Subject: Powered right hand for adult arm amputees

We fit adults who have lost the right hand below the elbow. We need a myoelectric prosthetic hand for them, about 100 a year.

It plugs into our existing forearm socket. The plug is 25.4 mm across and 6.1 mm high, under a 27 mm collar 1.5 mm thick. Eighteen 2 mm balls stand at 20° pitch, 3.8 mm above its end and 0.6 mm proud. The socket supplies 6.5 to 8.4 V, 6 A at most, and two muscle signals through a four-pole coaxial connector on the plug's axis.

From plug end to fingertip we allow 205 mm. The palm may be 95 mm wide and 32 mm thick, and the hand may weigh 500 g.

Wearers want to wrap uneven objects, pinch, point and lay the hand flat, changing between these without help from the other hand. Opening or closing should take no more than 1.5 s. A pinch should hold 1 kg, and a pointing finger should press a button with 3 N. The fingers must carry a 25 kg bag hooked over all four, and one outstretched fingertip must bear 5 kg. The grip must stay shut when the power goes off. A knock on the back of the fingers must break nothing.

The wearer turns the hand at the wrist with the other hand, to within 10° of any angle. It must stay there with the 5 kg on a fingertip.

It is worn all day, indoors and out, with sweat, dust and splashes. Our clinic must be able to replace one worn finger and keep the rest.

Our workshop turns, mills, grinds, welds, bends sheet and prints plastics. Suppliers cast, forge, mould plastics and rubber, cut gears, wind springs, heat-treat, coat and assemble electronics.

## Design

## What one fingertip does to a knuckle

The 25 kg bag puts 61 N on each finger. The harder case is 5 kg on one straight fingertip. Both finger joints bend together, and near straight the outer segment turns 2.3° for each degree at the knuckle. A load 45.6 mm past the middle joint therefore acts on a lever of 27.2 + 2.3 × 45.6 = 132 mm. That gives 49 N × 132 mm = 6.5 N m at the knuckle. The bag gives an estimated 4.4 N m: 61 N × 44 mm at the knuckle, plus the middle joint's share.

A pinch of 1 kg needs 9.8 / (2 × 0.7) = 7 N on rubber pads with a friction of 0.7.

## Where the motors go

| Choice | Options | Decision |
|---|---|---|
| Finger power | One motor for four fingers | Can't point or pinch on its own |
| | Motor inside each finger | With all 205 mm used, about 34 mm is free in the inner segment. A 24 mm motor and its 10 mm shaft fill that, with no room for a stroke |
| | **Motor per digit, behind its knuckle** | Fits a housing 17 mm wide |
| Knuckle drive | Worm wheel | 6.5 N m at 6 mm radius is 1.1 kN. A bronze tooth of module 0.6, 4 mm wide, yields near 0.32 kN |
| | **Screw, slider and cranks** | Carries the load on a full thread |
| Thumb swing | By hand | Needs the other hand |
| | **Sixth motor and worm** | Changes grip by itself |

All six are 10 × 12 mm gear motors: 75:1 in the fingers, 100:1 in the thumb and its swing.

## A knuckle that locks, yet folds when knocked

The motor turns a 6-32 screw. At a lead angle of 4.8° it locks itself with greased friction of 0.12, so the grip needs no brake. A bronze slider pushes two drag links, which turn cranks of 4.8 mm radius. A stroke of 6.8 mm bends the knuckle by 90°.

With 80 mN m on the screw, of 127 at stall, the thrust is 2π × 0.08 × 0.37 / 0.00079 = 235 N. After friction and the return spring this leaves 0.7 N m, or 0.7 / 0.132 = 5.3 N at a straight tip. The crank's arm grows from 3.9 to 4.8 mm, then shrinks to 3.4 mm in a fist, and the grip weakens with it.

Backwards, 6.5 N m / 3.9 mm puts up to 1.7 kN on the thrust bearing. A stock 3 × 8 mm bearing bears 0.72 kN, so I make hardened races with nine 2 mm balls, good for 1.8 kN. The 2 mm crank key sees 6.5 / 3 = 2.2 kN against 2.82 kN. The slider's pin lies 3.4 mm off the screw and bends it, so the screw is hardened to 50 HRC. I estimate 890 MPa in its relief against a yield of 1,360 MPa.

The slider only pushes. Its pin bears on the end of a 7 mm slot in each drag link, longer than the stroke. A knocked digit folds into the palm and leaves screw and gearbox unloaded.

A spring in the outer segment opens the digit through a tendon on a 2.9 mm lever. It gives a finger 52 to 82 N mm. A crossed link bends the outer joint to 97° as the knuckle reaches 90°.

## Swinging the thumb

The thumb swings 90° on a 20-tooth wheel driven by a single-start worm, whose 4.9° lead angle also locks. With 80° it would stop 10° in front of the palm's plane, and the hand wouldn't lie flat. The frame's right rib and the post of the worm's far bearing are cut back to let it by, and the rib stops it 1° further on. The rated 0.7 N m needs 0.7 / (20 × 0.39) = 90 mN m of the motor's 167 at stall. A sprung clutch is set to let go at 1.3 N m, before a tooth yields at about 1.9.

## Taking the bag to the wrist

The bag hangs 44 mm before the knuckles and 53 mm before the frame plate: 245 N × 53 mm = 13 N m. A 2.7 mm plate alone would be limp, so three ribs 6.9 mm high run along it, one deepened into a spine beside the thumb. The right one is only 5.5 mm high where the opened thumb lies before it. There I estimate 13 N m × 12.4 mm / 1,900 mm⁴ = 85 MPa at the spine's edge, against a yield of about 500. I don't count on the shells for any of this.

At the wrist, six sprung balls drop into 24 dimples, one every 15°. Each spring gives 13.6 N/mm × 1.9 mm = 26 N. I estimate a hold of 2.4 N m; without friction it is only 6 × 26 N × 11 mm = 1.7 N m. The 5 kg on the index tip asks for 49 N × 38 mm = 1.9 N m.

## Making a hundred hands

A hundred hands need 400 finger housings and 500 drive blocks, too few to repay casting dies. Cross holes in milled parts are drilled in jigs. Printed holes that take pins or bushes are drilled to size.

| Pieces | Material | Process |
|---|---|---|
| Frame, finger housings, thumb carrier, inner segments, drive blocks, motor mount, pivot bracket, swing stop | Aluminium 7075-T6 | Milled; the first four anodised |
| Wrist adapter | Aluminium 7075-T6 | Turned and milled, anodised |
| Shells, outer segments, core caps, covers, lead sleeve | PA12 | Powder printed |
| Lead screws, knuckle pins | Stainless 420 | Turned, hardened, ground |
| Cranks; worm, swing pivot, clutch pins | Stainless 420, bought tempered | Milled; turned |
| Bearing races | 100Cr6 | Turned, hardened, ground |
| Sliders; swing wheel; knuckle bushes, wrist retainer | Phosphor bronze | Milled; turned and hobbed; turned |
| Coupling links; drag links | Stainless 301; spring steel | Milled, eyes reamed |
| Wrist ring | Steel 11SMnPb30 | Turned, track case-hardened, ground |
| Wrist collar; pivot cap | Stainless 303 | Turned; milled |
| Finger and thumb tips | NBR | Pressed in moulds |
| Return springs; detent springs | Stainless 304; spring steel | Coiled |
| Joint bushes, plungers, drums | Acetal | Turned |
| Control board | FR4 | Four layers, varnished |

Motors, balls, disc springs, the swing's thrust bearings, position sensors, dowels, screws and the coaxial connector are bought.

## Leads past moving joints

All motors but the thumb's stay still in the palm, so only the thumb's leads flex. They leave the carrier's tail close to the swing axis and rise in a slack loop through the recess roof. Every lead plugs into one board on four 6 mm posts. Six motors at rated current would draw 5 × 1.05 + 0.9 = 6.15 A, so the controller caps their sum below 6 A.

## Building and repair

The wrist comes first, then the frame, the thumb and its worm, and four fingers built on the bench. Board and shells close the hand. To change a finger, the clinic opens the shells, lifts the board and removes four screws from the back. The finger comes out with its motor.

## Against the brief

Three changes named below aren't in the model yet: its finger housings lack the catch and the bearing for the screw's pull, its knuckles lack boots, and its shell windows are too tight.

| Target | Verdict |
|---|---|
| Plug, supply, signals | Met: 25.4 × 6.1 mm under a 27 × 1.5 mm collar, eighteen balls 0.6 mm proud, four poles; 6 A depends on the controller's limit |
| 205 mm; palm 95 × 32 mm | Met: 183 mm; 84 × about 28 mm |
| 500 g | 440 g estimated; to be weighed |
| 1.5 s | 8.6 screw turns at 440 rpm take 1.2 s unloaded at 6.5 V; to be tested |
| Wrap, pinch, point, lie flat unaided | Six separate drives reach them all; at 90° of swing the thumb lies in the palm's plane, beside the flat fingers. How two muscle signals choose the grip isn't shown, and has to be programmed and tried |
| 1 kg pinch | 8 N estimated, which holds 1.1 kg; to be tested |
| 3 N on a button | 4 N estimated before the finger folds; to be tested |
| 5 kg on a fingertip | Palm up, bearing and key hold on paper; the bearing's margin is small, and the link presses the eye pin's printed seat with 490 N / (2 × 6.2 mm²) = 40 MPa, near PA12's strength of about 48, so to be tested. Palm down, missed: the finger folds and the load drops. Before release, the housings must grow, within the 22 mm of length still free, to take a bearing for the screw's pull and a catch between slider and drag links. The catch must hold a straight finger beyond 6.5 N m and give way to a knock before the crank key's 2.82 kN × 3 mm = 8.5 N m |
| 25 kg bag | To be tested |
| Grip held without power | Screws and worm lock at the assumed friction of 0.12; to be tested |
| Knock on the fingers | Slots cover the full fold; to be tested, also with the catch |
| Wrist within 10°, held under 5 kg | 7.5° at worst, met; the hold leans on friction and is to be tested. If it slips, the detent springs must be stiffer |
| Sweat, dust, splashes | To be tested once the knuckles have boots; I claim no IP rating |
| One finger replaced | Met: with shells and board off, four screws and two plugs free it, and the rest stay |

Weak spots that remain:
- Larger motors would pinch harder, but they don't fit these knuckles.
- The knuckles are open, and only grease guards their screws and 100Cr6 races. Each needs a rubber boot before release. The board is varnished and the thumb recess is walled off from it.
- Under the full bag I expect the fingers to shift 0.3 to 0.4 mm in shell windows with 0.3 mm of gap, so they may touch. The windows must be cut wider, to leave more than 0.4 mm.
- The thumb's link nears dead centre when shut. A stop at 90° keeps it clear, but the spring has only about 13 N mm there, before friction, against 4.1 of weight. Whether the thumb opens from there is to be tested; if it sticks, it needs a stiffer spring.

design.py (build123d, millimetres) builds the pieces and their assembly, and ends with product, the parts list, where each made piece names the folder of its shop programs. Its other words: bodies: what moves as one, the first standing still; joins: how the copies of a body hold; joints: a tree, each at 0 in the pose drawn; holds_by: the pair that keeps a setting, or hand, or load; loops: pins that close a linkage; couples: gears, screws, belts and cables; followers: pushed along until they touch; springs: their two ends; cables: drawn only; order: each copy with the way it comes from, and how far; show: about six seconds of the product at work; stands: false if it is held, hung or bolted down; mounted: what a wall, door or bench holds; part_of: the larger machine; yearly: how many are made in a year; spec: the ratings, loads, sizes and flows of such a product; lead: screwed in along its way; drives: what moves each axis; tools: tool points with their payload. Part 1 of 4:

FILE: design.py
"""Myoelectric right hand: four finger modules, an opposable thumb, six motors and a quick-disconnect wrist plug."""

import functools
import math
from collections import namedtuple

from build123d import *


# ---- Skeleton. Z runs from the plug to the fingertips, X toward the thumb; the palm faces -Y.
KNUCKLE_Y = 0.6
FINGERS = {"index": (35, 105.8, 2.5), "middle": (13.7, 106, 0), "ring": (-8, 106.2, 0), "little": (-27.2, 96.8, -1.7)}  # knuckle x, z and fan
BEND = {"index": 4.5, "middle": 11.8, "ring": 21.3, "little": 28.8, "thumb": 45.5}
FINGER_RANGE, THUMB_RANGE, SWING_RANGE = (0, 90), (25, 88), (0, 90)
SWING_X, SWING_Y, SWING = 17.8, -6, 24.6
THUMB_Z, CARRIER_L = 43.4, 48.5  # height of the thumb's base pin, and its distance from the swing axis
THUMB_TIP_BEND = 35

# ---- Digit module. Its own frame: origin on the knuckle pin, X across, +Y toward the back of the hand, Z along the digit. Pairs are (y, z).
MIDDLE_JOINT = (1.7, 27.2)  # the black ends of its pin lie just under the cheeks' faces
ANCHOR, THUMB_ANCHOR = (4.4, 5.35), (5.4, 2.4)  # coupling link on the housing
LINK_EYE, THUMB_LINK_EYE = (-5.8, 2.9), (-6.2, 4.6)  # coupling link on the outer segment, from the middle joint
JOINT_PIN, LINK_PIN, SPRING_PIN, KEY_D = 3, 2, 1.5, 2
MIDDLE_PIN_L, ANCHOR_PIN_L, EYE_PIN_L, SLIDER_PIN_L, KEY_L, BLOCK_PIN_L, DOWEL_L = 14, 5.8, 10, 9.8, 12, 16, 6  # stock lengths
PIN_PRESS = 0.02  # a pressed pin's interference, twice the tolerance of a reamed hole
PIN_SLIP = 0.02  # a bonded pin's play, which retaining compound fills
PLAY = 0.05  # a side, between faces that slide
LEAD_IN, SMALL_LEAD_IN = 0.3, 0.15  # chamfer on pins, journals and the mouths of their bores; the small one where the wall is thin

# ---- Knuckle housing, thumb carrier and coupling link
HOUSE_W, HOUSE_FRONT, HOUSE_BACK, HOUSE_TOP, BACK_FLAT = 17, -6.3, 10.8, 4.3, 8.1
NOSE_R, HOUSE_EDGE = 5.5, 0.8
NECK_Z, NECK_W, NECK_DEEP = -12.9, 2.1, 1
CARRIER_NECKS, CARRIER_NECK_DEEP = (-17.2, -33.5), 0.8
SLOT_L, SLOT_W, SLOT_DEEP, SLOT_Z, END_SLOT_Y = 6.9, 1.1, 1, 1.1, 9.1
CHANNEL_W, FORK_W, FLOOR, FORK_END = 10.1, 12.6, 7, -6.7
SEAT, STEP_Z, TAIL_Z, TAIL_FRONT, TAIL_FRONT_Z = 7.6, -24.8, -37, -4.9, -29  # the tail that lies on the frame
TAIL_SCREW_X, TAIL_SCREW_Z = 6.75, (-27.7, -34)
LUG_W, LUG_FRONT, LUG_BACK, LUG_TOP, LUG_FOOT, RIB_FRONT, RIB_END = 5.8, 2.5, 7.6, 7.1, 2.7, 3.55, -3.5
LINK_T, LINK_W, LINK_EYE_R, LINK_SLOT = 3, 2.5, 1.8, 3.2
LINK_BOW = [(5, -2, 8), (14, -2.5, 10), (21, 0, 8)]  # along, aside, radius: it passes behind the tongue and before the middle joint
THUMB_LINK_BOW = [(3, -3.3, 6), (14.5, -6.2, 6)]  # it clears the tongue on the thumb's stop, and the passage in the open thumb
BUSH_D, BUSH_L, BUSH_BORE = 4.5, 2.2, 3.1
BRONZE_PRESS, ACETAL_PRESS = 0.02, 0.08  # the bore closes by 0.01 and 0.05, and keeps 0.07 on the knuckle pin and 0.05 on the middle pin
KNUCKLE_PIN_L = 17.2
BED_END, BED_R = -19, 2.1  # where the deeper bed of the motor ends
CARRIER_TAIL, HEEL_Y = 6.8, 7.3  # beyond the swing axis; the large bevels run round it up to this level, over the worm's cover

# ---- Flexion drive: block, lead screw, slider, drag links and cranks
BLOCK_TOP, SHOULDER, GUIDE, EAR_R = -4.9, -8.1, -2.4, 0.5  # the ears' inside corners are round
MOTOR_Z, FLANGE_T, FLANGE_BACK, CRADLE_TOP = -28.4, 2, 7.5, -22.5  # the motor's flange and the thrust bearing's cradle
HEAD_UNDER = 0.2  # the motor screws' heads lie so far under the thrust bearing's seat
SENSOR_WAY, SENSOR_FLOOR, LEAD_SLOT, LEAD_Z, SINK_ROOM = 4.4, -5.1, 4.1, -22.2, 6.2
BLOCK_PINS = [(-3.95, -24.3), (6.05, -24.3)]  # under the shells; their black ends lie just under the thumb carrier's faces
SCREW_Y, SCREW_D, SCREW_LEAD, SCREW_TIP = 1.2, 3.5, 25.4 / 32, -4.8  # 6-32 UNC, the steepest stock thread: at 4.8 deg it still locks itself
HUB_D, HUB_L, HUB_NECK_D, HUB_END, HUB_BORE_L, RELIEF_D, RELIEF_L = 6.2, 3.2, 4.6, 6, 5.2, 2.5, 1.5  # the relief is fully round
SET_SCREW_L = 2
THRUST_D, THRUST_L, THRUST_WASHER = 8, 3.5, 1  # a thrust bearing; the worm's two are BA 3
# No stock bearing of that size bears a finger's load. Each lead screw has a ground cup and cone with a full row of balls: 1.8 kN static (ISO 76).
RACE_T, RACE_PCD, RACE_BALL_D, RACE_BALLS, GROOVE_R, CONTACT_ANGLE = 1.1, 6, 2, 9, 1.04, 70
RACE_ROOM = 0.2  # a race clears what it isn't seated on
SLIDER_TOP, SLIDER_BOTTOM, SLIDER_W, SLIDER_FOOT, SLIDER_PIN_Y, WIPER_Z = 1.6, -3.4, 9.8, 1.1, 4.6, -2.2  # z from its pin
SKID_L, SKID_GAP = 5.4, 6.6  # two skids pass the screw's hub and double the slider's guided length
TOWER_R = 1.05  # at the foot of the slider's tower, under the drag links
# The slider only pushes: its pin bears on the end of a slot in each drag link, and the return spring keeps it there. A knock on
#   the back of a digit draws the slots along the pin, and the digit folds into the palm without loading the drive.
DRAG_L, DRAG_T, DRAG_W, DRAG_EYE_R, STUD_D = 10.5, 1.2, (0.8, 1.6), 2, 2.5  # the shank's width before and behind the eyes' line
FOLD_L, FOLD_W, FOLD_WALL, FOLD_ANGLE = 7, 2.2, 0.8, 8  # the slot, which leans away from the housing's floor
DISC_R, CRANK_T, CRANK_R, CRANK_HUB_R, CRANK_RELIEF, CRANK_FLANK, KEY_R = 4.5, 3.2, 4.8, 2, 1.35, 36, 3
CRANK_START, THUMB_CRANK_START = -33, -60  # crank angle from +Y at a straight base joint
SENSOR_SIZE, SENSOR_Z, PEG_D = (4.2, 2.3, 13), -11.7, 1

MOTOR_W, MOTOR_H, GEARBOX_L, CAN_L, TERMINAL_L, TERMINAL_Y = 12, 10, 9, 15, 3, 4  # N20 gear motor
CLIPPED_TAG = 1.5  # tags that take leads are clipped after soldering, and potted in silicone
SHAFT_D, SHAFT_FLAT, SHAFT_L, BOSS_D, BOSS_H, MOTOR_SCREWS = 3, 2.5, 10, 4, 0.8, 9

# ---- Inner segment
INNER_W, INNER_BASE, INNER_FRONT, INNER_TOP = 14.7, 7.25, -5.2, 32
INNER_BACK = [(10.7, INNER_BASE), (11.4, 15.6), (11.7, 19.3)]
INNER_FRONT_R, INNER_BACK_R, WINDOW_EDGE_R, CHEEK_EDGE_R = 4.2, 2.4, 0.7, 1.3
CHEEK = [(-5, 26.4, 1.5), (0.4, INNER_TOP, 1.5), (8.8, INNER_TOP, 5)]
WINDOW_W, WINDOW_Z, BACK_WINDOW_Z, HOLLOW_Z, HOLLOW_Y, HOLLOW_R = 10.8, 13.7, 19.3, 9.5, (-3.4, 9.4), 3.1
PASSAGE_FRONT, PASSAGE_R, KNOT_HOLE, KNOT_ROOM = 2.6, 2.55, 0.8, (1.6, 1.2)  # the link's way; the tendon's hole, and the room of its knot
Inner = namedtuple("Inner", "crank_start passage_w passage_back knot")  # knot: (x, y) in the base
FINGER_INNER = Inner(CRANK_START, 6.8, 7.8, (0, 8.9))
THUMB_INNER = Inner(THUMB_CRANK_START, 5.2, HOLLOW_Y[1], (3.9, 5.8))  # its link swings further back, and the knot lies beside it
TONGUE_W, TONGUE_FRONT, TONGUE_BACK, TONGUE_R = 6, -4.2, 2.4, 3.3
THUMB_STOP_Z = 5  # where the stop on the thumb's tongue starts

# ---- Outer segments, from the middle joint
OUTER_TONGUE_W, OUTER_TONGUE_R, OUTER_SLOT, OUTER_SLOT_BACK = 10.4, 1.8, 3.8, -2.7
POCKET_W, OUTER_NOTCH_W, OUTER_NOTCH_Z = 5.8, 2.4, -6  # the stepped notch in the back of the tongue
POCKET_R, POCKET_KNEE, POCKET_SLOPE = 3.35, 1.6, 0.23  # it leads the tendon to its drum
OUTER_TONGUE = [(8.6, 4), (9, -8.2, 8.6), (-8.3, -8.2, 8.4), (-8.4, 8.6)]
OUTER_SHOULDER = [(10, 3), (6.5, 4.95), (3.5, 4.95), (1, 7), (-10, 8.3)]
OUTER_BAND = [(-2, 11.4, -8.6, 9.4, 3), (3, 14.9, -8.6, 8.9, 3), (10.2, 14.9, -8.8, 7.8, 3.4)]  # z, width, front, back, corner radius
OUTER_GROOVE = [(11.6, 14.2, -8.4, 7.3, 3.3), (12.9, 12.3, -7.3, 6.1, 2.8), (13.5, 12.3, -7.2, 6, 2.8), (15.2, 14.4, -7.8, 6.9, 3.6)]
OUTER_PAD = [(17, 14.9, -8, 6.8, 3.9), (45.6, 11.3, -11.5, -2.7, 4.1)]
PRINTED_UNDER = 0.02  # what the drills take out of the printed holes
OUTER_TIP_Z, TIP_ROOT = 50, 2  # the rubber tip starts at this row of the groove
FINGER_CORE = [(13.5, 10, -6, 4.8, 2), (45.6, 8.3, -10, -4.2, 2.6), (48, 5.5, -9.2, -6, 1.5)]  # inside the tip
THUMB_W, THUMB_R, THUMB_SHOULDER = 13.8, 3.2, 5.6
THUMB_PAD = [(8.2, THUMB_SHOULDER), (7.9, 29.5, 4), (-7.7, 27.7, 10.5), (-10.8, THUMB_SHOULDER)]
THUMB_TONGUE = [(7.9, THUMB_SHOULDER), (8.2, -8.4, 8), (-9.8, -8.4, 9.5), (-10.1, THUMB_SHOULDER)]
THUMB_CORE = [(THUMB_SHOULDER, OUTER_TONGUE_W, -8.2, 6, 1.5), (20, 10, -6.8, 5.9, 1.8), (24, 9.6, -4.8, 5.6, 1.8), (26.5, 8.4, -1.2, 4.8, 1.8)]

# ---- Return springs
# A stainless spring in each outer segment pushes a plunger, whose tendon runs over a drum on the middle pin to a knot in the inner segment.
#   It opens the digit and keeps every pin and thread of its drive on one flank: 52 to 82 N mm in a finger, 82 to 111 N mm in the thumb.
#   The wire works between 480 and 760 MPa, two fifths of its strength. A pointing finger presses a button with 4 N before it folds.
Coil = namedtuple("Coil", "wire coils free opened lean")  # lengths when free and in the open digit; lean of its bore toward the palm
FINGER_SPRING, THUMB_SPRING = Coil(0.8, 23, 37, 28.5, 12.8), Coil(0.9, 13, 22.5, 18.1, 5)
SPRING_D, SPRING_BORE, SPRING_SEAT, SEAT_HOLE = 5, 5.3, 4.2, 3  # the seat lies so far from where the tendon leaves the drum
TENDON_D, TENDON_R = 0.6, 2.9  # braided UHMWPE, 500 N; its lever about the middle pin
DRUM_D, DRUM_W, DRUM_FLANGE = 6.2, 5.6, 1.1  # the link passes between the flanges
PLUNGER_D, PLUNGER_HEAD, PLUNGER_STEM = 5.1, 1.6, (3, 2.4)
CORE_END, CAP_SPIGOT = 39, (5.2, 4.4)  # a finger's core ends in a cap, behind which its spring goes in

# ---- Thumb swing drive
# The wheel is throated, and meets the worm along two lines or more: 440 MPa at the rated 0.7 N m (ISO 14521).
WHEEL_MODULE, PRESSURE_ANGLE, WHEEL_TEETH, WHEEL_KEPT, BACKLASH, WHEEL_W, WHEEL_D = 0.6, 20, 20, 9, 0.03, 4, 13.6
WHEEL_PLAY = 0.15  # between the pivot's shoulder and the carrier, so that the pivot's screw never clamps the wheel
WORM_PITCH_D, WORM_FACE_X, WORM_THREAD, WORM_SHOULDER_X = 7, 1.6, (13.75, 21.5), 22.7
SHIM_D, SHIM_T = 6, 0.5  # DIN 988; its thickness is chosen at assembly, to set the worm's end play
WHEEL_HUB_D, WHEEL_PIVOT_D, PIVOT_COLLAR, PIVOT_PILOT, STACK_D = 8.6, 4, (8, 0.4), 1.2, 5
# Overload clutch: the wheel is loose on the pivot, between a shoulder and the carrier. Two pins slide in it, and disc springs press their
#   cones into dimples in the carrier with 155 N. Greased, they start to lift at 0.85 N m and let go at 1.3, the same both ways; one tooth
#   alone yields at 1.9. The shim under the discs is chosen against a torque gauge. Pushed back, the pins drop in again.
CLUTCH_R, CLUTCH_PIN_D, DIMPLE_R, CLUTCH_LIFT, CLUTCH_SHIM, CLUTCH_WASHER = 3.55, 2, 0.95, 0.3, 0.2, 1
SPRING_DISC, DISC_FITTED, DISC_COUNT = (10, 5.2, 0.4), 0.55, 3  # DIN 2093 B, 0.7 high when free
STOP_PAST, STOP_X, STOP_Z, STOP_STRIP = (2, 1), 10.5, (35.8, 40.4), 1.5  # degrees past each end of the swing; the inner stop's lug, and its strip
COVER_T, COVER_RAIL, COVER_FOOT, COVER_GAP = 0.8, 0.9, -2.6, 0.15  # over the thumb's motor
COMB_T, COMB_END, COMB_X = 1.2, -1.8, 3.2  # the cover's end, whose slots grip the thumb's leads: one in the middle, one aside
HOOD_T, HOOD_GAP, HOOD_STEP, HOOD_OPEN, KEY_WAY = 0.8, 0.25, 27.8, 4.8, 2.5  # the worm's cover; below the step it closes in on the discs
PIVOT_BUSH = (5.5, 4, 9.5, 0.75)  # outside, length, flange, flange thickness
CAP_ARM, CAP_D, CAP_SEAT, CAP_ROOF, CAP_TOP, CAP_STUB, CAP_SCREW_X = 4.6, 8, -3, -4.95, -6.35, 2.5, 6.7
BRACKET_Z, BRACKET_T, BRACKET_R, BRACKET_X, BRACKET_W = 50, 2.9, 3.6, 21.5, 4.9
BRACKET_FOOT, BRACKET_SCREW_Z = (6.5, 8.6), (52, 56.6)
ROOF_T, SEAL_GAP, NOTCH_GAP, NOTCH_R, LEAD_NOTCH = 1.4, 0.15, 0.35, 1.05, (3.6, 2.05)  # the bracket also roofs the recess; y and radius of its leads' way
MOUNT_X, MOUNT_TOP, MOUNT_FRONT, MOUNT_SCREW_X, MOUNT_SCREW_Z = -13.9, 41.4, -4.3, (-11.2, -3.8), 39

# ---- Palm. Pairs are (x, z).
PALM_LEFT = [(-33.3, 36.9), (-35.4, 44.6), (-37.1, 52.8), (-38.2, 62), (-38.4, 72)]
PALM_TOP = [
    (-36, 76.3), (-30.8, 78.7), (-20.9, 82.8), (-14.5, 84.8), (-8.1, 85.8), (-2.2, 87.6), (4.4, 89.9), (12.1, 91), (19.6, 90.6), (29, 88.4),
    (42.4, 84.1)
]
PALM_RIGHT = [(45.2, 80.2), (45.2, 55), (44.3, 45), (41.7, 37), (37.6, 30), (32.6, 24.3)]
PALM_HEEL, PALM_FOOT = (-28.8, 19.5), [(-12, 8.6), (12, 8.6)]
PALM_FRONT, PALM_CROWN, PALM_MID = -10.6, 1.5, 3
PAD_H, PAD_BLEND, PAD_EDGE = 3.3, 15, 6  # the raised pad on the little-finger side and the heel
PAD_LINE = [(-46, 71), (-31, 65), (-24.5, 57), (-21.5, 46), (-17.5, 36), (-9, 32), (8, 30), (50, 22)]
THENAR, THENAR_H, THENAR_R = (19, 49), 1.4, 11
TAPER_Z, TAPER = 21, 0.022  # below this height the palm falls away toward the wrist, with the square of the distance
PALM_BACK, WRIST_BACK, BACK_CROWN, BACK_RISE = 14.2, 12.8, 0.6, (5, 70)  # the back rises from this height over this length
BACK_BEVELS, BEVEL_SLOPE = (-34.4, 40.6), 0.46
FRONT_EDGE_R, BACK_EDGE_R, WALL, SEAM_Y, GAP = 1.7, 1.2, 1.5, 3.5, 0.3
NOTCH = (-18.1, 19.5, 21.9)  # left, right, top
RECESS_X, RECESS_Z, RECESS_R, LINING_Y = 5.7, (26, 50.2), 3, -4.6
SHELL_SCREW_Y, TAB_W, TAB_T, TAB_FRONT = 0.5, 6, 1.3, -2.6  # the shells' screws lie on their side faces
SHELL_SCREWS = [((-37.4, 55), 8.6, 6), ((-23.8, 16.25), 57, 8), ((24.5, 18.15), 127.3, 8), ((40.6, 50.2), 90, 6)]  # place, way, length
TAB_SIDES, TAB_ROOT = [(3, -3), (3, -3), (2.6, -3.4), (2.8, -2.9)], 6.5  # to the left and right of each screw
LIP_H, LIP_T, LIP_GAP, LIP_ZONE = 1.5, 0.9, 0.15, (-45, -20, 30, 50)
DAM_Y, DAM_GAP = 9.7, 0.25  # the back shell closes on the frame's edge, and shuts the recess off behind
PROP_D, PROP_RIB, PROP_GAP = 4.4, (3, 7.5, -27.8, -25.8), 0.1  # the palm bears on the board's screws and on each finger module
PALM_HALF_W, HEEL_FADE = 42, (14, 14, 0.45)  # the crown's half width; where the pad fades toward the wrist, over what length, and to what share

# ---- Frame and board
FRAME_Y, FRAME_T, RIB_H, PLATFORM_T, PLATFORM_FRONT = KNUCKLE_Y + SEAT, 2.7, 6.9, 3.6, -9.8
PLATFORM_SCREWS, PLATFORM_DOWELS = [(-10.3, -5), (-10.3, 3.8), (9.6, -6.2), (15.2, 3.5)], [(-15, -0.8), (9.5, 4.5)]
CABLE_WAY, POST_T, POST_R = 6, 4.8, 4  # slot of the wrist leads; the post at the worm's far end
FRAME_LEDGE, FRAME_CORNER_R, FRAME_RIGHT, FRAME_WAIST, FRAME_HEEL = 0.9, 2.05, 43.1, (35.5, 33, 4), (-30.2, 37)
PLATFORM_X, LEAD_NOTCH_X = (-16.6, 22.3), (-5, 3)
HEEL_LUG, FOOT_LUG, SIDE_LUG_T, SIDE_EDGE, RECESS_LUG = (4.2, -3.3), (2.6, -7), 3.1, (6, -8), (4.8, 6.5)  # round the shell screws
FRAME_THREAD = 4.2  # depth of the M2 threads in what the frame carries
# Ribs take the 13 N m of a 25 kg bag from the fingers to the platform: the fingers tilt 0.5 to 0.8 deg, and the board's posts move 0.05 mm
#   against each other. The deep one, the spine, is also the side wall of the thumb recess, and the right one is the thumb's outer stop.
SPINE_T, SPINE_FRONT, SPINE_RELIEF, WORM_WAY, MOTOR_BED = 2, -4.3, 1, 8.4, 0.4  # the relief takes the motor mount's corner
BOSS_W, BOSS_END, LEFT_RIB = 4.6, -6.8, (-17.8, -13.7, 47, 67)  # a platform screw passes between the boss of a post and the left rib
RIGHT_RIB, RIB_SHOULDERS = (24.3, 27.4, 29.8), (47, 53, 62.4, 64)  # its sides between the motors, its right side in the roof; where it turns
POSTS = [(2.9, 64), (24.3, 64.3), (-15.5, 53), (-5, 44.5)]
POST_L, POST_STUD, POST_AF, BOARD_T, PAN_HEAD = 6, 3, 4, 1.2, 1.6
BOARD_OUTLINE = [
    (-28.5, 29, 1), (2.5, 29, 1), (2.5, 56.5, 1), (39, 56.5, 1), (39, 76.5, 1), (-17.5, 76.5, 1), (-17.5, 67.3, 1), (-34.5, 67.3, 1), (-34.5, 52, 1)
]
MOTOR_SOCKET_Z, SENSOR_SOCKET_Z, LEAD_HOLE, LEAD_HOLE_D = -46.2, -33, (-0.9, -53.2), 4  # in each finger's own frame
THUMB_SOCKET, SWING_SOCKET, ENCODER_SOCKET, SUPPLY_SOCKET = (-0.8, 54.8), (-16.8, 32.4), (-23.8, 32.4), (-6, 33.6)
SOCKET_PITCH, WIRE_D, POWER_D, RIBBON_T = 1.2, 0.7, 1, 0.6  # Pico-EZmate sockets; AWG 28, AWG 24, and three cores side by side
SUPPLY_PITCH = 1.5  # Pico-Lock socket
WRIST_LEADS = [(WIRE_D, (0.4, 0.4), 0.4), (POWER_D, (1, -1.2), 1.3), (POWER_D, (1.8, 0.5), 2.35)]  # from the middle out: size, place in the sleeve, x in the slot
THUMB_LEAD_X, THUMB_LANE = 6.4, 0.8  # the thumb's leads rise side by side through the roof

# ---- Wrist
RING_D, RING_H, COLLAR_D, COLLAR_T, COLLAR_SEAT, COLLAR_PRESS = 25.4, 6.1, 27, 1.5, 25, 0.06  # the maker's own quick-disconnect plug
BALL_D, BALL_COUNT, BALL_Z, BALL_R = 2, 18, 3.8, 12.3  # the balls are peened fast, and the latch is the socket's
SPIGOT_D, RETAINER_D, RETAINER_T, RETAINER_ROOM, RETAINER_SCREW_R, RETAINER_SCREWS = 19, 21.7, 1.8, 2, 7, 4
DETENT_D, DETENT_BORE, DETENT_R, DETENTS, DIMPLES, DIMPLE_D = 3, 3.1, 11.05, 6, 24, 2.3
DETENT_WIRE, DETENT_COILS, DETENT_FREE, DETENT_FITTED = 0.6, 7, 8.9, 7
COAX_D, COAX_L, COAX_NOSE, COAX_BORE, COAX_TAIL, COAX_SCREW_Z = 10, 8, 8.5, 4, 0.8, 4.2
SLEEVE_D, SLEEVE_BORE = 9.8, 7.4  # open along one side: it goes in beside the leads, and holds the connector down
ADAPTER_X, ADAPTER_BACK, ADAPTER_TOP, ADAPTER_R, ADAPTER_EDGE = (-17.6, 18.9), 10.6, 20.6, 13.3, 1.2
ADAPTER_FLARE, ADAPTER_FULL = 1.35, 2.4  # width gained a mm of height, to each side; how full the top section is, 2 being an ellipse
DOME_Z, DOME_DROP, DOME_BLEND = 14.5, 2.4, 1.2  # the round back: where it starts to close, by how much, and its blend into the flat

# ---- Worked out from the sizes above
RING_TOP = RING_H + COLLAR_T + 2 * PLAY  # the adapter bears on the ring's hard face, and clears the collar
PLATFORM_TOP = ADAPTER_TOP + PLATFORM_T
FRAME_BACK = FRAME_Y + FRAME_T
BOARD_Y = FRAME_Y - RIB_H - POST_L
WHEEL_PITCH_R = WHEEL_MODULE * WHEEL_TEETH / 2
WORM_Y = SWING_Y + WHEEL_PITCH_R + WORM_PITCH_D / 2
WORM_LEAD = math.pi * WHEEL_MODULE
WORM_ANGLE = math.degrees(math.atan(WHEEL_MODULE / WORM_PITCH_D))
SPINE_X = (WORM_FACE_X + FLANGE_T, WORM_FACE_X + FLANGE_T + SPINE_T)
WORM_X = SPINE_X[0] + THRUST_L + SHIM_T  # the end of its hub
WORM_POST_X = WORM_SHOULDER_X + THRUST_L
PIVOT_Z = PLATFORM_TOP + PIVOT_BUSH[3]  # its thrust face
STACK_Z = PIVOT_Z + PIVOT_COLLAR[1] + CLUTCH_SHIM
CLUTCH_PIN_Z = STACK_Z + DISC_COUNT * DISC_FITTED + CLUTCH_WASHER
CARRIER_Z = THUMB_Z - HOUSE_BACK  # its underside
WHEEL_Z = CARRIER_Z - WHEEL_PLAY - WHEEL_W
WORM_Z = WHEEL_Z + WHEEL_W / 2
SECTOR = 50  # the middle of the wheel's teeth, from the carrier's width; it also brings the worm's set screw to its key hole
RIB_Y = FRAME_Y - RIB_H
ROOF_TOP = BRACKET_Z + ROOF_T
HUB_Z = MOTOR_Z + FLANGE_T + THRUST_L
BEVEL_Y = HOUSE_BACK - (HOUSE_W - BACK_FLAT) / 2
DIGITS = [*FINGERS, "thumb"]
COARSE_PITCH = {1.6: 0.35, 2: 0.4, 2.5: 0.45, 3: 0.5}
CLEARANCE = {1.6: 1.8, 2: 2.2, 2.5: 2.7, 3: 3.2}
SUNK_HEAD = {1.6: (3, 0.15), 2: (4.48, 0), 2.5: (5.6, 0), 3: (6.72, 0)}  # diameter, and height of its round edge
UP, DOWN = (Align.CENTER, Align.CENTER, Align.MIN), (Align.CENTER, Align.CENTER, Align.MAX)
X, Y, Z = Vector(1, 0, 0), Vector(0, 1, 0), Vector(0, 0, 1)
CUT, KEEP = Mode.SUBTRACT, Mode.INTERSECT


def polar(r, angle, centre=(0, 0)):
    return centre[0] + r * math.cos(math.radians(angle)), centre[1] + r * math.sin(math.radians(angle))


def heading(a, b):
    return math.degrees(math.atan2(b[1] - a[1], b[0] - a[0]))


def turned(point, angle, shift=(0, 0)):
    return polar(math.hypot(*point), heading((0, 0), point) + angle, shift)


def both_sides(points):
    """A right half, completed by its mirror image."""
    return [*points, *[(-p[0], *p[1:]) for p in reversed(points)]]


def path(points, closed=True):
    """Lines through (u, v) or (u, v, corner radius)."""
    spots, corners = [Vector(p[0], p[1]) for p in points], []
    for k, (p, spot) in enumerate(zip(points, spots)):
        if len(p) < 3 or not p[2]:
            corners.append([spot])
            continue
        back, on = (spots[k - 1] - spot).normalized(), (spots[(k + 1) % len(spots)] - spot).normalized()
        half = math.radians(back.get_angle(on)) / 2
        corners.append(
            [
                spot + back * (p[2] / math.tan(half)), spot + (back + on).normalized() * (p[2] / math.sin(half) - p[2]),
                spot + on * (p[2] / math.tan(half))
            ]
        )
    edges = []
    for k, corner in enumerate(corners):
        if len(corner) == 3:
            edges.append(Edge.make_three_point_arc(*corner))
        following = corners[(k + 1) % len(corners)][0]
        if (closed or k < len(corners) - 1) and (following - corner[-1]).length > 1e-5:
            edges.append(Edge.make_line(corner[-1], following))
    return Wire(edges)


def sketch(plane, points):
    """A closed outline on a plane, facing the way the plane does."""
    face = Face(points if isinstance(points, Wire) else path(points))
    return plane * (face if face.normal_at().Z > 0 else -face)


def side(x):
    """Sketches in (y, z), extruded toward +X."""
    return Plane.YZ.offset(x)


def front(y):
    """Sketches in (x, z), extruded toward -Y."""
    return Plane.XZ.offset(-y)


def plan(z):
    return Plane.XY.offset(z)


def oblong(u0, u1, v0, v1, r=0):
    return [(u0, v0, r), (u1, v0, r), (u1, v1, r), (u0, v1, r)]


Hole = namedtuple("Hole", "at along d depth ream tap thread sink pitch", defaults=(False, 0, 0, 0, 0))


def reamed(at, along, d, depth):
    return Hole(Vector(at), along, d, depth, ream=True)


def drilled(at, along, d, depth):
    return Hole(Vector(at), along, d, depth)


def tapped(at, along, m, thread, pitch=None):
    """A thread of that useful length, drilled three pitches deeper."""
    pitch = pitch or COARSE_PITCH[m]
    return Hole(Vector(at), along, round(20 * (m - pitch)) / 20, thread + 3 * pitch, tap=m, thread=thread, pitch=pitch)


def sunk(at, along, m, depth, above=0, under=0):
    """The clearance hole of a countersunk screw; its cone may start above the face, to clear a fillet, and the head lie under the face."""
    return Hole(Vector(at) - along * above, along, CLEARANCE[m], depth + above, sink=round(SUNK_HEAD[m][0] + 2 * (SUNK_HEAD[m][1] + above + under), 2))


def chamfered(hole, size=LEAD_IN):
    """With a lead-in at its mouth."""
    return hole._replace(sink=hole.d + 2 * size)


def far_mouth(hole, length):
    """The same lead-in at the other end of a through hole of that length."""
    return Hole(hole.at + hole.along * length, -hole.along, hole.d - 0.5, 1, sink=hole.sink)


def drill(holes):
    """Cuts these holes in the piece that is being built, each with the drill's point."""
    for h in holes:
        r = h.d / 2
        mouth = [
            (h.sink / 2, -0.2), (h.sink / 2, 0), (r, h.sink / 2 - r)
        ] if h.sink else [(h.tap / 2, -0.2), (h.tap / 2, h.thread), (r, h.thread)] if h.tap else [(r, -0.2)]
        axial = Plane(h.at, z_dir=h.along)
        revolve(
            sketch(Plane(h.at, axial.x_dir, -axial.y_dir), [(0, -0.2), *mouth, (r, h.depth), (0, h.depth + 0.6 * r)]), Axis(h.at, h.along), mode=CUT
        )


def turn(points, mode=Mode.ADD):
    """Revolves a half section in (radius, z) about Z."""
    revolve(sketch(Plane.XZ, points), Axis.Z, mode=mode)


def threads(holes):
    return [{"male": False, "d": h.tap, "pitch": h.pitch, "from": list(h.at), "to": list(h.at + h.along * h.thread)} for h in holes if h.tap]


def rims(part, x):
    """The edges round the two side faces at -x and +x."""
    return [e for e in part.edges() if all(abs(abs((e @ t).X) - x) < 1e-4 for t in (0, 0.5, 1))]


# ---- Linkages
def coupling_length(thumb):
    if thumb:
        return math.dist(THUMB_ANCHOR, turned(turned(THUMB_LINK_EYE, THUMB_TIP_BEND, MIDDLE_JOINT), BEND["thumb"]))
    return math.dist(ANCHOR, turned(LINK_EYE, 0, MIDDLE_JOINT))


Linkage = namedtuple("Linkage", "bend tip_bend middle anchor eye crank_angle stud slider")


def linkage(digit, bend):
    """Where the pins of a digit stand when its base joint is bent so far."""
    thumb = digit == "thumb"
    anchor, arm = (THUMB_ANCHOR, THUMB_LINK_EYE) if thumb else (ANCHOR, LINK_EYE)
    middle, r = turned(MIDDLE_JOINT, bend), math.hypot(*arm)
    span = math.dist(anchor, middle)
    way = heading(middle, anchor) - math.degrees(math.acos((span**2 + r**2 - coupling_length(thumb) ** 2) / (2 * span * r)))
    crank_angle = bend + (THUMB_CRANK_START if thumb else CRANK_START)
    stud = polar(CRANK_R, crank_angle)
    slider = (SLIDER_PIN_Y, stud[1] - math.sqrt(DRAG_L**2 - (stud[0] - SLIDER_PIN_Y) ** 2))
    return Linkage(bend, (way - heading((0, 0), arm) - bend + 180) % 360 - 180, middle, anchor, polar(r, way, middle), crank_angle, stud, slider)


def finger_point(name, x, z):
    """A point of a finger module in the palm's (x, z)."""
    return turned((x, z), -FINGERS[name][2], FINGERS[name][:2])


# ---- Knuckle housing and thumb carrier
def housing_section(z, inset=0.0):
    """The outline across a housing, with small bevels in front and large ones behind."""
    half, slant = HOUSE_W / 2 - inset, inset * math.tan(math.pi / 8)
    return sketch(
        plan(z),
        both_sides(
            [
                (HOUSE_W / 2 - HOUSE_EDGE - slant, HOUSE_FRONT + inset), (half, HOUSE_FRONT + HOUSE_EDGE + slant), (half, BEVEL_Y - slant),
                (BACK_FLAT / 2 - slant, HOUSE_BACK - inset)
            ]
        )
    )


def housing_body(end, necks, neck_deep):
    """The outside with its necks and round nose, and the channel, fork and steps that the drive lies in."""
    with BuildPart() as body:
        stations = [(end, 0)]
        for z in sorted(necks):
            stations += [(z - NECK_W / 2 - neck_deep, 0), (z - NECK_W / 2, neck_deep), (z + NECK_W / 2, neck_deep), (z + NECK_W / 2 + neck_deep, 0)]
        loft([housing_section(*s) for s in [*stations, (HOUSE_TOP - HOUSE_EDGE, 0), (HOUSE_TOP, HOUSE_EDGE)]], ruled=True)
        with BuildPart(mode=Mode.PRIVATE) as nose:
            extrude(
                sketch(
                    side(-HOUSE_W / 2),
                    [(HOUSE_FRONT, end - 2), (HOUSE_BACK + 2, end - 2), (HOUSE_BACK + 2, HOUSE_TOP), (HOUSE_FRONT, HOUSE_TOP, NOSE_R)]
                ),
                amount=HOUSE_W
            )
            chamfer(rims(nose, HOUSE_W / 2), HOUSE_EDGE)
        add(nose.part, mode=KEEP)
        channel, fork = CHANNEL_W / 2, FORK_W / 2
        extrude(
            sketch(front(GUIDE), both_sides([(channel, end - 1), (channel, SHOULDER, EAR_R), (fork, SHOULDER, EAR_R + 0.05), (fork, HOUSE_TOP + 1)])),
            amount=HOUSE_W, mode=CUT
        )
        slide = [(channel, end - 1), (channel, FORK_END - 0.25), (channel + 0.25, FORK_END - 0.25), (fork, FORK_END + 0.75), (fork, HOUSE_TOP + 1)]
        extrude(sketch(front(FLOOR), both_sides(slide)), amount=FLOOR - GUIDE, mode=CUT)
        extrude(sketch(front(SEAT), both_sides([(channel, end - 1), (channel, BED_END, BED_R)])), amount=SEAT - GUIDE, mode=CUT)  # bed of the cradle and the motor
    return body.part


def housing_holes(anchor):
    """The lugs round the anchor pin are too thin for a press fit: it slides in, and can be pushed out again."""
    seats = chamfered(reamed((HOUSE_W / 2, 0, 0), -X, BUSH_D, HOUSE_W + 1), SMALL_LEAD_IN)
    return [
        seats, far_mouth(seats, HOUSE_W), *[drilled((HOUSE_W / 2, *pin), -X, SPRING_PIN, HOUSE_W + 0.5) for pin in BLOCK_PINS],
        reamed((-LUG_W / 2, *anchor), X, LINK_PIN + PIN_SLIP, LUG_W + 0.7)
    ]


TAIL_HOLES = [tapped((s * TAIL_SCREW_X, SEAT, z), -Y, 2, FRAME_THREAD) for s in (-1, 1) for z in TAIL_SCREW_Z]


def make_knuckle_housing():
    with BuildPart() as housing:
        add(housing_body(TAIL_Z, [NECK_Z], NECK_DEEP))
        extrude(  # lugs of the coupling link
            sketch(
                side(-LUG_W / 2),
                [(LUG_BACK, LUG_TOP), (LUG_FRONT, LUG_TOP), (LUG_FRONT, LUG_FOOT), (RIB_FRONT, LUG_FOOT), (RIB_FRONT, RIB_END), (LUG_BACK, RIB_END)]
            ),
            amount=LUG_W
        )
        extrude(
            sketch(front(FLOOR), oblong(-LINK_SLOT / 2, LINK_SLOT / 2, ANCHOR[1] - 4.4, LUG_TOP + 4, LINK_SLOT / 2 - 0.05)), amount=FLOOR, mode=CUT
        )
        extrude(sketch(front(HOUSE_BACK), oblong(-LINK_SLOT / 2, LINK_SLOT / 2, HOUSE_TOP, LUG_TOP + 1)), amount=HOUSE_BACK, mode=CUT)
        extrude(
            sketch(front(HOUSE_BACK), oblong(-SLOT_L / 2, SLOT_L / 2, SLOT_Z - SLOT_W / 2, SLOT_Z + SLOT_W / 2, SLOT_W / 2)), amount=SLOT_DEEP,
            mode=CUT
        )
        extrude(sketch(plan(STEP_Z), oblong(-HOUSE_W, HOUSE_W, SEAT, HOUSE_BACK + 1)), amount=TAIL_Z, mode=CUT)  # seat on the frame
        extrude(sketch(plan(TAIL_FRONT_Z), oblong(-HOUSE_W, HOUSE_W, HOUSE_FRONT - 1, TAIL_FRONT)), amount=TAIL_Z, mode=CUT)  # room for the board
        drill(housing_holes(ANCHOR) + TAIL_HOLES)
    return housing.part


CARRIER_END = -CARRIER_L - CARRIER_TAIL
CAP_HOLES = [tapped((s * CAP_SCREW_X, CAP_SEAT, -CARRIER_L), Y, 1.6, 3.6) for s in (-1, 1)]
WHEEL_HOLE = sunk((0, SEAT, -CARRIER_L), Y, 2.5, HOUSE_BACK - SEAT)
CLUTCH_DIMPLES = [polar(CLUTCH_R, SECTOR + s * 90, (0, -CARRIER_L)) for s in (-1, 1)]  # (x, z)
HEEL_R = BACK_FLAT / 2 + HOUSE_BACK - HEEL_Y
ANCHOR_WAY = drilled((-HOUSE_W / 2, *THUMB_ANCHOR), X, LINK_PIN + 0.2, (HOUSE_W - FORK_W) / 2 + 0.5)  # lets the anchor pin in


def make_thumb_carrier():
    with BuildPart() as carrier:
        add(housing_body(CARRIER_END, CARRIER_NECKS, CARRIER_NECK_DEEP))
        extrude(sketch(side(-LUG_W / 2), oblong(RIB_FRONT, FLOOR + 0.5, RIB_END, HOUSE_TOP)), amount=LUG_W)  # lugs of the coupling link
        extrude(
            sketch(front(SEAT), oblong(-LINK_SLOT / 2, LINK_SLOT / 2, THUMB_ANCHOR[1] - 3.6, HOUSE_TOP + 4, LINK_SLOT / 2 - 0.05)), amount=SEAT,
            mode=CUT
        )
        extrude(
            sketch(plan(HOUSE_TOP), oblong(-SLOT_L / 2, SLOT_L / 2, END_SLOT_Y - SLOT_W / 2, END_SLOT_Y + SLOT_W / 2, SLOT_W / 2)), amount=-SLOT_DEEP,
            mode=CUT
        )
        extrude(  # seat of the pivot cap
            sketch(side(-HOUSE_W), oblong(HOUSE_FRONT - 1, CAP_SEAT, -CARRIER_L - CAP_ARM / 2 - PLAY, -CARRIER_L + CAP_ARM / 2 + PLAY)),
            amount=2 * HOUSE_W, mode=CUT
        )
        with Locations(front(HOUSE_BACK) * Pos(0, -CARRIER_L)):
            Cylinder(WHEEL_PIVOT_D / 2, PIVOT_PILOT, align=UP, mode=CUT)  # seat of the pivot
        with Locations(front(HOUSE_BACK)), Locations(*CLUTCH_DIMPLES):
            Cone(DIMPLE_R, 0, DIMPLE_R, align=UP, mode=CUT)
        revolve(  # round heel
            sketch(plan(-CARRIER_L), [(BACK_FLAT / 2, HOUSE_BACK), (HEEL_R, HEEL_Y), (HOUSE_W, HEEL_Y), (HOUSE_W, HOUSE_BACK)]),
            Axis((0, 0, -CARRIER_L), Y), 180, mode=CUT
        )
        drill(housing_holes(THUMB_ANCHOR) + CAP_HOLES + [WHEEL_HOLE, ANCHOR_WAY])
    return carrier.part


# ---- Flexion drive
def motor_holes(face, along, across):
    """Through a flange whose far side, at face, seats an N20 gear motor: its boss and two M1.6 screws."""
    near = Vector(face) - along * FLANGE_T
    return [
        drilled(near, along, BOSS_D + 0.2, FLANGE_T + 0.5),
        *[sunk(near + across * (s * MOTOR_SCREWS / 2), along, 1.6, FLANGE_T + 0.5, above=0.2, under=HEAD_UNDER) for s in (-1, 1)]
    ]


BLOCK_HOLES = [
    *motor_holes((0, SCREW_Y, MOTOR_Z), -Z, Y), *[drilled((CHANNEL_W / 2 - PLAY, *pin), -X, SPRING_PIN, CHANNEL_W + 0.5) for pin in BLOCK_PINS]
]


def make_drive_block():
    half, ear = CHANNEL_W / 2 - PLAY, FORK_W / 2 - PLAY
    with BuildPart() as block:
        extrude(
            sketch(
                front(GUIDE),
                both_sides([(half, MOTOR_Z), (half, SHOULDER + 0.02, EAR_R + 0.05), (ear, SHOULDER + 0.02, EAR_R + 0.05), (ear, BLOCK_TOP)])
            ),
            amount=GUIDE - HOUSE_FRONT
        )
        extrude(sketch(plan(MOTOR_Z), oblong(-half, half, GUIDE, FLANGE_BACK)), amount=CRADLE_TOP - MOTOR_Z)
        extrude(sketch(front(FLANGE_BACK), oblong(-SENSOR_WAY / 2, SENSOR_WAY / 2, CRADLE_TOP, 0)), amount=FLANGE_BACK - SENSOR_FLOOR, mode=CUT)
        extrude(  # room for the motor screws' countersinks
            sketch(front(FLANGE_BACK), oblong(-SINK_ROOM / 2, SINK_ROOM / 2, MOTOR_Z + FLANGE_T, LEAD_Z, 1.55)), amount=FLANGE_BACK - SENSOR_FLOOR,
            mode=CUT
        )
        with Locations((0, SCREW_Y, MOTOR_Z + FLANGE_T)):
            Cylinder(THRUST_D / 2 + PLAY, -MOTOR_Z, align=UP, mode=CUT)  # seat of the thrust bearing
        extrude(sketch(front(SENSOR_FLOOR + 0.02), oblong(-LEAD_SLOT / 2, LEAD_SLOT / 2, MOTOR_Z - 3, LEAD_Z, LEAD_SLOT / 2)), amount=2, mode=CUT)
        drill(BLOCK_HOLES)
    return block.part


def set_screw_hole(hub_d):
    return tapped((hub_d / 2, 0, HUB_L / 2), -X, 2, (hub_d - SHAFT_D) / 2 + 0.8)._replace(depth=hub_d / 2 + 0.3)


SET_SCREW_HOLE = set_screw_hole(HUB_D)
SCREW_L = SCREW_TIP - HUB_Z


def make_lead_screw():
    hub, neck, relief, r = HUB_D / 2, HUB_NECK_D / 2, RELIEF_D / 2, SCREW_D / 2
    with BuildPart() as screw:
        turn(
            [
                (SHAFT_D / 2, 0), (hub - 0.2, 0), (hub, 0.2), (hub, HUB_L - 0.2), (hub - 0.2, HUB_L), (neck, HUB_L), (neck, HUB_END),
                (r, HUB_END), (r, SCREW_L - SCREW_LEAD / 2), (r - SCREW_LEAD / 2, SCREW_L), (0, SCREW_L), (0, HUB_BORE_L), (SHAFT_D / 2, HUB_BORE_L)
            ]
        )
        turn(oblong(relief, HUB_D, HUB_END, HUB_END + RELIEF_L, RELIEF_L / 2), CUT)
        drill([SET_SCREW_HOLE])
    return screw.part


Race = namedtuple("Race", "bore outside shoulder")  # the shoulder stands outside the balls (1) or inside them (-1)
FIXED_RACE, TURNING_RACE = Race(SHAFT_D + RACE_ROOM, THRUST_D, 1), Race(SHAFT_D + PLAY, THRUST_D - RACE_ROOM, -1)


def raceway_centre(race):
    """The centre of the raceway's arc, (radius, z) from the race's back."""
    return polar(GROOVE_R - RACE_BALL_D / 2, 90 + race.shoulder * (90 - CONTACT_ANGLE), (RACE_PCD / 2, THRUST_L / 2))


def thrust_race(race):
    r, z = raceway_centre(race)
    shoulder, edge = r + race.shoulder * GROOVE_R, r - 2 * race.shoulder
    with BuildPart() as ring:
        turn(oblong(race.bore / 2, race.outside / 2, 0, RACE_T))
        turn([(edge, z - GROOVE_R), (shoulder, z - GROOVE_R, GROOVE_R), (shoulder, THRUST_L), (edge, THRUST_L)], CUT)
    return ring.part


def make_fixed_race():
    return thrust_race(FIXED_RACE)


def make_turning_race():
    return thrust_race(TURNING_RACE)


SLIDER_THREAD = tapped((0, SCREW_Y, SLIDER_TOP), -Z, SCREW_D, SLIDER_TOP - SLIDER_BOTTOM + 2 * SCREW_LEAD, SCREW_LEAD)
SLIDER_MOUTH = chamfered(drilled((0, SCREW_Y, SLIDER_BOTTOM), Z, SCREW_D, LEAD_IN), SMALL_LEAD_IN)  # keeps the thread's crest off the screw's relief

SLIDER_HOLES = [
    chamfered(reamed((TONGUE_W / 2, SLIDER_PIN_Y, 0), -X, LINK_PIN - PIN_PRESS, TONGUE_W + 1)),
    drilled((0, GUIDE + PLAY, WIPER_Z), Y, PEG_D + 0.05, 0.8)
]


def make_slider():
    foot, tower = SLIDER_W / 2, TONGUE_W / 2
    with BuildPart() as slider:
        extrude(
            sketch(
                plan(SLIDER_BOTTOM - SKID_L),
                both_sides([(foot, GUIDE + PLAY, 0.4), (foot, SLIDER_FOOT), (tower, SLIDER_FOOT, TOWER_R), (tower, FLOOR - PLAY, 0.4)])
            ),
            amount=SLIDER_TOP - SLIDER_BOTTOM + SKID_L
        )
        extrude(
            sketch(plan(SLIDER_BOTTOM), both_sides([(SKID_GAP / 2, GUIDE), (SKID_GAP / 2, SLIDER_FOOT), (foot, SLIDER_FOOT), (foot, FLOOR)])),
            amount=-SKID_L, mode=CUT
        )  # leaves the skids
        drill([SLIDER_THREAD, SLIDER_MOUTH, *SLIDER_HOLES])
    return slider.part


DRAG_EYE = reamed((DRAG_L, 0, DRAG_T), -Z, STUD_D, DRAG_T + 1)


def make_drag_link():
    """The slider's pin stands on the origin and touches the end of the slot; +Y is toward the back of the hand."""
    slot = Pos((LINK_PIN - FOLD_W) / 2, 0) * Rot(0, 0, FOLD_ANGLE) * Pos(-FOLD_L / 2, 0)
    with BuildPart() as link:
        with BuildSketch() as blank:
            with Locations(slot):
                SlotCenterToCenter(FOLD_L, FOLD_W + 2 * FOLD_WALL)
            with Locations((DRAG_L, 0)):
                Circle(DRAG_EYE_R)
            add(sketch(Plane.XY, oblong(0, DRAG_L, -DRAG_W[0], DRAG_W[1])))
            fillet([v for v in blank.vertices() if min(abs(v.Y + DRAG_W[0]), abs(v.Y - DRAG_W[1])) < 1e-4], 1)
            with Locations(slot):
                SlotCenterToCenter(FOLD_L, FOLD_W, mode=CUT)
        extrude(amount=DRAG_T)
        drill([DRAG_EYE])
    return link.part


CRANK_HOLES = [
    chamfered(hole, SMALL_LEAD_IN) for hole in (reamed((0, 0, 0), Z, JOINT_PIN + PLAY, CRANK_T + 1), drilled((-KEY_R, 0, 0), Z, KEY_D, CRANK_T + 0.5))
]
CRANK_MOUTHS = [far_mouth(hole, CRANK_T) for hole in CRANK_HOLES]


def make_crank():
    """The bright disc beside the tongue; z = 0 lies on the tongue, and the lobe and stud point to +X."""
    lean = math.degrees(math.acos((DISC_R - DRAG_EYE_R) / CRANK_R))
    nose = CRANK_HUB_R / math.sin(math.radians(CRANK_FLANK))
    with BuildPart() as crank:
        with BuildSketch():
            Circle(DISC_R)
            with Locations((CRANK_R, 0)):
                Circle(DRAG_EYE_R)
            Polygon(
                polar(DISC_R, -lean), polar(DRAG_EYE_R, -lean, (CRANK_R, 0)), polar(DRAG_EYE_R, lean, (CRANK_R, 0)), polar(DISC_R, lean), align=None
            )
        extrude(amount=CRANK_T)
        far = [polar(12, 180 - s * CRANK_FLANK, (nose, 0)) for s in (1, -1)]
        extrude(sketch(Plane.XY, [far[0], (nose, 0, CRANK_HUB_R), far[1], (12, far[1][1]), (12, far[0][1])]), amount=CRANK_RELIEF, mode=CUT)  # the drag link swings here
        with Locations((CRANK_R, 0, PLAY)):
            Cylinder((STUD_D - PLAY) / 2, CRANK_RELIEF, align=UP)
        drill(CRANK_HOLES + CRANK_MOUTHS)
    return crank.part


def link_holes(length):
    """Each eye has its lead-in on the side that its pin comes from."""
    return [chamfered(reamed(at, along, LINK_PIN + PLAY, LINK_T + 1), SMALL_LEAD_IN) for at, along in (((0, 0, 0), Z), ((length, 0, LINK_T), -Z))]


def coupling_link(thumb):
    length = coupling_length(thumb)
    spine = path([(0, 0), *(THUMB_LINK_BOW if thumb else LINK_BOW), (length, 0)], closed=False)
    band = Face(spine.offset_2d(LINK_W / 2))
    with BuildPart() as link:
        with BuildSketch():
            add(band if band.normal_at().Z > 0 else -band)
            with Locations((0, 0), (length, 0)):
                Circle(LINK_EYE_R)
        extrude(amount=LINK_T)
        drill(link_holes(length))
    return link.part


def make_finger_link():
    return coupling_link(thumb=False)


def make_thumb_link():
    return coupling_link(thumb=True)


def make_knuckle_pin():
    r = (JOINT_PIN + PIN_PRESS) / 2
    with BuildPart() as pin:
        turn([(0, 0), (r - 0.15, 0), (r, LEAD_IN), (r, KNUCKLE_PIN_L - LEAD_IN), (r - 0.15, KNUCKLE_PIN_L), (0, KNUCKLE_PIN_L)])
    return pin.part


def plain_bush(press):
    r = (BUSH_D + press) / 2
    with BuildPart() as bush:
        turn([(BUSH_BORE / 2, 0), (r, 0), (r, BUSH_L - LEAD_IN), (r - SMALL_LEAD_IN, BUSH_L), (BUSH_BORE / 2, BUSH_L)])
    return bush.part


def make_knuckle_bush():
    return plain_bush(BRONZE_PRESS)


def make_joint_bush():
    return plain_bush(ACETAL_PRESS)


# ---- Inner segments
def segment_holes(inner):
    key, knot = polar(KEY_R, inner.crank_start + 180), (*inner.knot, INNER_BASE)
    return [
        chamfered(reamed((TONGUE_W / 2, 0, 0), -X, JOINT_PIN, TONGUE_W + 1)),
        chamfered(drilled((-TONGUE_W / 2, *key), X, KEY_D, TONGUE_W + 0.5), SMALL_LEAD_IN),
        chamfered(reamed((INNER_W / 2, *MIDDLE_JOINT), -X, JOINT_PIN - PIN_PRESS, INNER_W + 1), SMALL_LEAD_IN),
        drilled(knot, Z, *KNOT_ROOM), drilled(knot, Z, KNOT_HOLE, HOLLOW_Z - INNER_BASE + 0.3)
    ]


def inner_segment(inner):
    half, window, passage = INNER_W / 2, WINDOW_W / 2, inner.passage_w / 2
    rows = [*INNER_BACK, (INNER_BACK[-1][0], INNER_TOP)]
    with BuildPart() as segment:
        loft([sketch(plan(z), both_sides([(half, INNER_FRONT, INNER_FRONT_R), (half, back, INNER_BACK_R)])) for back, z in rows], ruled=True)
        with BuildPart(mode=Mode.PRIVATE) as cheeks:
            slope = (INNER_BACK[-1][0] - CHEEK[-1][0]) / (INNER_TOP - BACK_WINDOW_Z)
            outline = [(INNER_FRONT - 1, CHEEK[0][1] - 1.2), *CHEEK[1:], (CHEEK[-1][0] + slope * INNER_TOP, 0), (INNER_FRONT - 1, 0)]
            extrude(sketch(side(-half), outline), amount=INNER_W)
            fillet(rims(cheeks, half), CHEEK_EDGE_R)
        add(cheeks.part, mode=KEEP)
        flank = math.degrees(math.acos(TONGUE_R / math.hypot(TONGUE_FRONT, 1.5))) + heading((0, 0), (TONGUE_FRONT, 1.5))
        with BuildSketch(side(-TONGUE_W / 2)):
            Circle(TONGUE_R)
            Polygon(
                (TONGUE_BACK, 0), (TONGUE_BACK, INNER_BASE + 1), (TONGUE_FRONT, INNER_BASE + 1), (TONGUE_FRONT, 1.5), polar(TONGUE_R, flank),
                align=None
            )
        extrude(amount=TONGUE_W)
        extrude(sketch(front(HOLLOW_Y[1]), both_sides([(window, WINDOW_Z, window - 0.05), (window, INNER_TOP + 1)])), amount=INNER_W + 2, mode=CUT)  # window on the palm side
        extrude(sketch(front(INNER_W), both_sides([(window, BACK_WINDOW_Z, 1.6), (window, INNER_TOP + 1)])), amount=INNER_W, mode=CUT)
        extrude(sketch(plan(HOLLOW_Z), oblong(-window, window, *HOLLOW_Y, HOLLOW_R)), amount=INNER_TOP, mode=CUT)
        extrude(  # way of the coupling link
            sketch(plan(INNER_BASE - 0.01), oblong(-passage, passage, PASSAGE_FRONT, inner.passage_back, PASSAGE_R)), amount=INNER_TOP, mode=CUT
        )
        fillet(
            [e for e in segment.edges() if all(abs(p.X) < window + 0.01 and p.Y < HOLLOW_Y[0] - 1 and p.Z > WINDOW_Z - 0.1 for p in (e @ 0, e @ 1))],
            WINDOW_EDGE_R
        )
        drill(segment_holes(inner))
    return segment.part


def inner_of(digit):
    return THUMB_INNER if digit == "thumb" else FINGER_INNER


def make_finger_inner_segment():
    return inner_segment(FINGER_INNER)


def make_thumb_inner_segment():
    """Knocked shut, the thumb stops flat on its drive block at 90 deg, where its link is still clear and the return spring can open it."""
    with BuildPart() as segment:
        add(inner_segment(THUMB_INNER))
        extrude(sketch(side(-TONGUE_W / 2), oblong(BLOCK_TOP, TONGUE_FRONT, THUMB_STOP_Z, INNER_BASE)), amount=TONGUE_W)  # stop
    return segment.part


# ---- Outer segments; origin on the middle joint
def outer_holes(eye):
    """The seats of two bushes and of the bonded eye pin, which are drilled to size after printing."""
    return [drilled((OUTER_TONGUE_W / 2, *at), -X, d, OUTER_TONGUE_W + 1) for at, d in (((0, 0), BUSH_D), (eye, LINK_PIN + PLAY))]


def printed_holes(eye):
    return [hole._replace(d=hole.d - PRINTED_UNDER) for hole in outer_holes(eye)]


def outer_tongue(outline):
    with BuildPart() as tongue:
        extrude(sketch(side(-OUTER_TONGUE_W / 2), outline), amount=OUTER_TONGUE_W)
        fillet([e for e in rims(tongue, OUTER_TONGUE_W / 2) if e.bounding_box().min.Z < 0], OUTER_TONGUE_R)
    return tongue.part


def link_slot(eye):
    """Cuts the slot that the coupling link swings in."""
    top = eye[1] + LINK_EYE_R + 1.4
    extrude(sketch(front(OUTER_SLOT_BACK), both_sides([(OUTER_SLOT / 2, -12), (OUTER_SLOT / 2, top, OUTER_SLOT / 2 - 0.05)])), amount=12, mode=CUT)


def spring_seat(spring):
    """The foot of a return spring. Z is the axis of its bore, along which the tendon leaves the drum."""
    return Plane((0, *polar(TENDON_R, spring.lean)), x_dir=X, z_dir=(0, *polar(1, 90 + spring.lean))).offset(SPRING_SEAT)


def spring_pocket(spring):
    """Cuts the room of the drum, the opening that the tendon swings in, and the spring's bore, which is open toward the tip."""
    room = [(-12, -12), (-12, -POCKET_R), (-POCKET_R, -POCKET_R), (-POCKET_R, POCKET_R), (POCKET_R, POCKET_R), (POCKET_R, POCKET_KNEE)]
    extrude(sketch(side(-POCKET_W / 2), [*room, (POCKET_R + POCKET_SLOPE * (POCKET_KNEE + 12), -12)]), amount=POCKET_W, mode=CUT)
    extrude(sketch(front(0), both_sides([(OUTER_NOTCH_W / 2, -12), (OUTER_NOTCH_W / 2, OUTER_NOTCH_Z, OUTER_NOTCH_W / 2 - 0.05)])), amount=-12, mode=CUT)
    bore, hole, seat = (SPRING_BORE - PRINTED_UNDER) / 2, SEAT_HOLE / 2, spring_seat(spring)
    section = [(0, -SPRING_SEAT), (hole, -SPRING_SEAT), (hole, 0), (bore, 0), (bore, OUTER_TIP_Z), (0, OUTER_TIP_Z)]
    revolve(sketch(Plane(seat.origin, X, -seat.y_dir), section), Axis(seat.origin, seat.z_dir), mode=CUT)


def finger_section(z, width, fore, back, r):
    return sketch(plan(z), oblong(-width / 2, width / 2, fore, back, r))


def tapered(rows, mode=Mode.ADD):
    loft([finger_section(*row) for row in rows], ruled=True, mode=mode)


def make_finger_outer_segment():
    with BuildPart() as segment:
        tapered(OUTER_BAND + OUTER_GROOVE[:TIP_ROOT + 1])
        tapered(FINGER_CORE)
        split(bisect_by=plan(CORE_END), keep=Keep.BOTTOM)
        with BuildPart(mode=CUT):  # shoulders, which stop on the cheeks; between them the back runs on over the tongue, and ends in a step
            extrude(sketch(side(-INNER_W), [*OUTER_SHOULDER, (-10, -10), (10, -10)]), amount=2 * INNER_W)
            extrude(sketch(side(-OUTER_TONGUE_W / 2), oblong(0, 10, -10, 10)), amount=OUTER_TONGUE_W, mode=CUT)
        add(outer_tongue([*OUTER_TONGUE, (7.6, 8.6)]))
        link_slot(LINK_EYE)
        spring_pocket(FINGER_SPRING)
        drill(printed_holes(LINK_EYE))
    return segment.part


def make_core_cap():
    """The end of a finger's core, with a spigot that is bonded in the spring's bore."""
    seat, (d, length) = spring_seat(FINGER_SPRING), CAP_SPIGOT
    with BuildPart() as cap:
        tapered(FINGER_CORE)
        split(bisect_by=plan(CORE_END), keep=Keep.TOP)
        with Locations(seat.offset((CORE_END - seat.origin.Z) / seat.z_dir.Z - length)):
            Cone(d / 2 - LEAD_IN, d / 2, LEAD_IN, align=UP)
            with Locations((0, 0, LEAD_IN)):
                Cylinder(d / 2, length + 1, align=UP)
    return cap.part


def make_thumb_outer_segment():
    with BuildPart() as segment:
        add(outer_tongue(THUMB_TONGUE))
        tapered(THUMB_CORE)
        link_slot(THUMB_LINK_EYE)
        spring_pocket(THUMB_SPRING)
        drill(printed_holes(THUMB_LINK_EYE))
    return segment.part


TIP_LEAN = (sum(OUTER_PAD[-1][2:4]) - sum(OUTER_PAD[0][2:4])) / 2 / (OUTER_PAD[-1][0] - OUTER_PAD[0][0])  # mm along Y, for each of length; negative, toward the palm
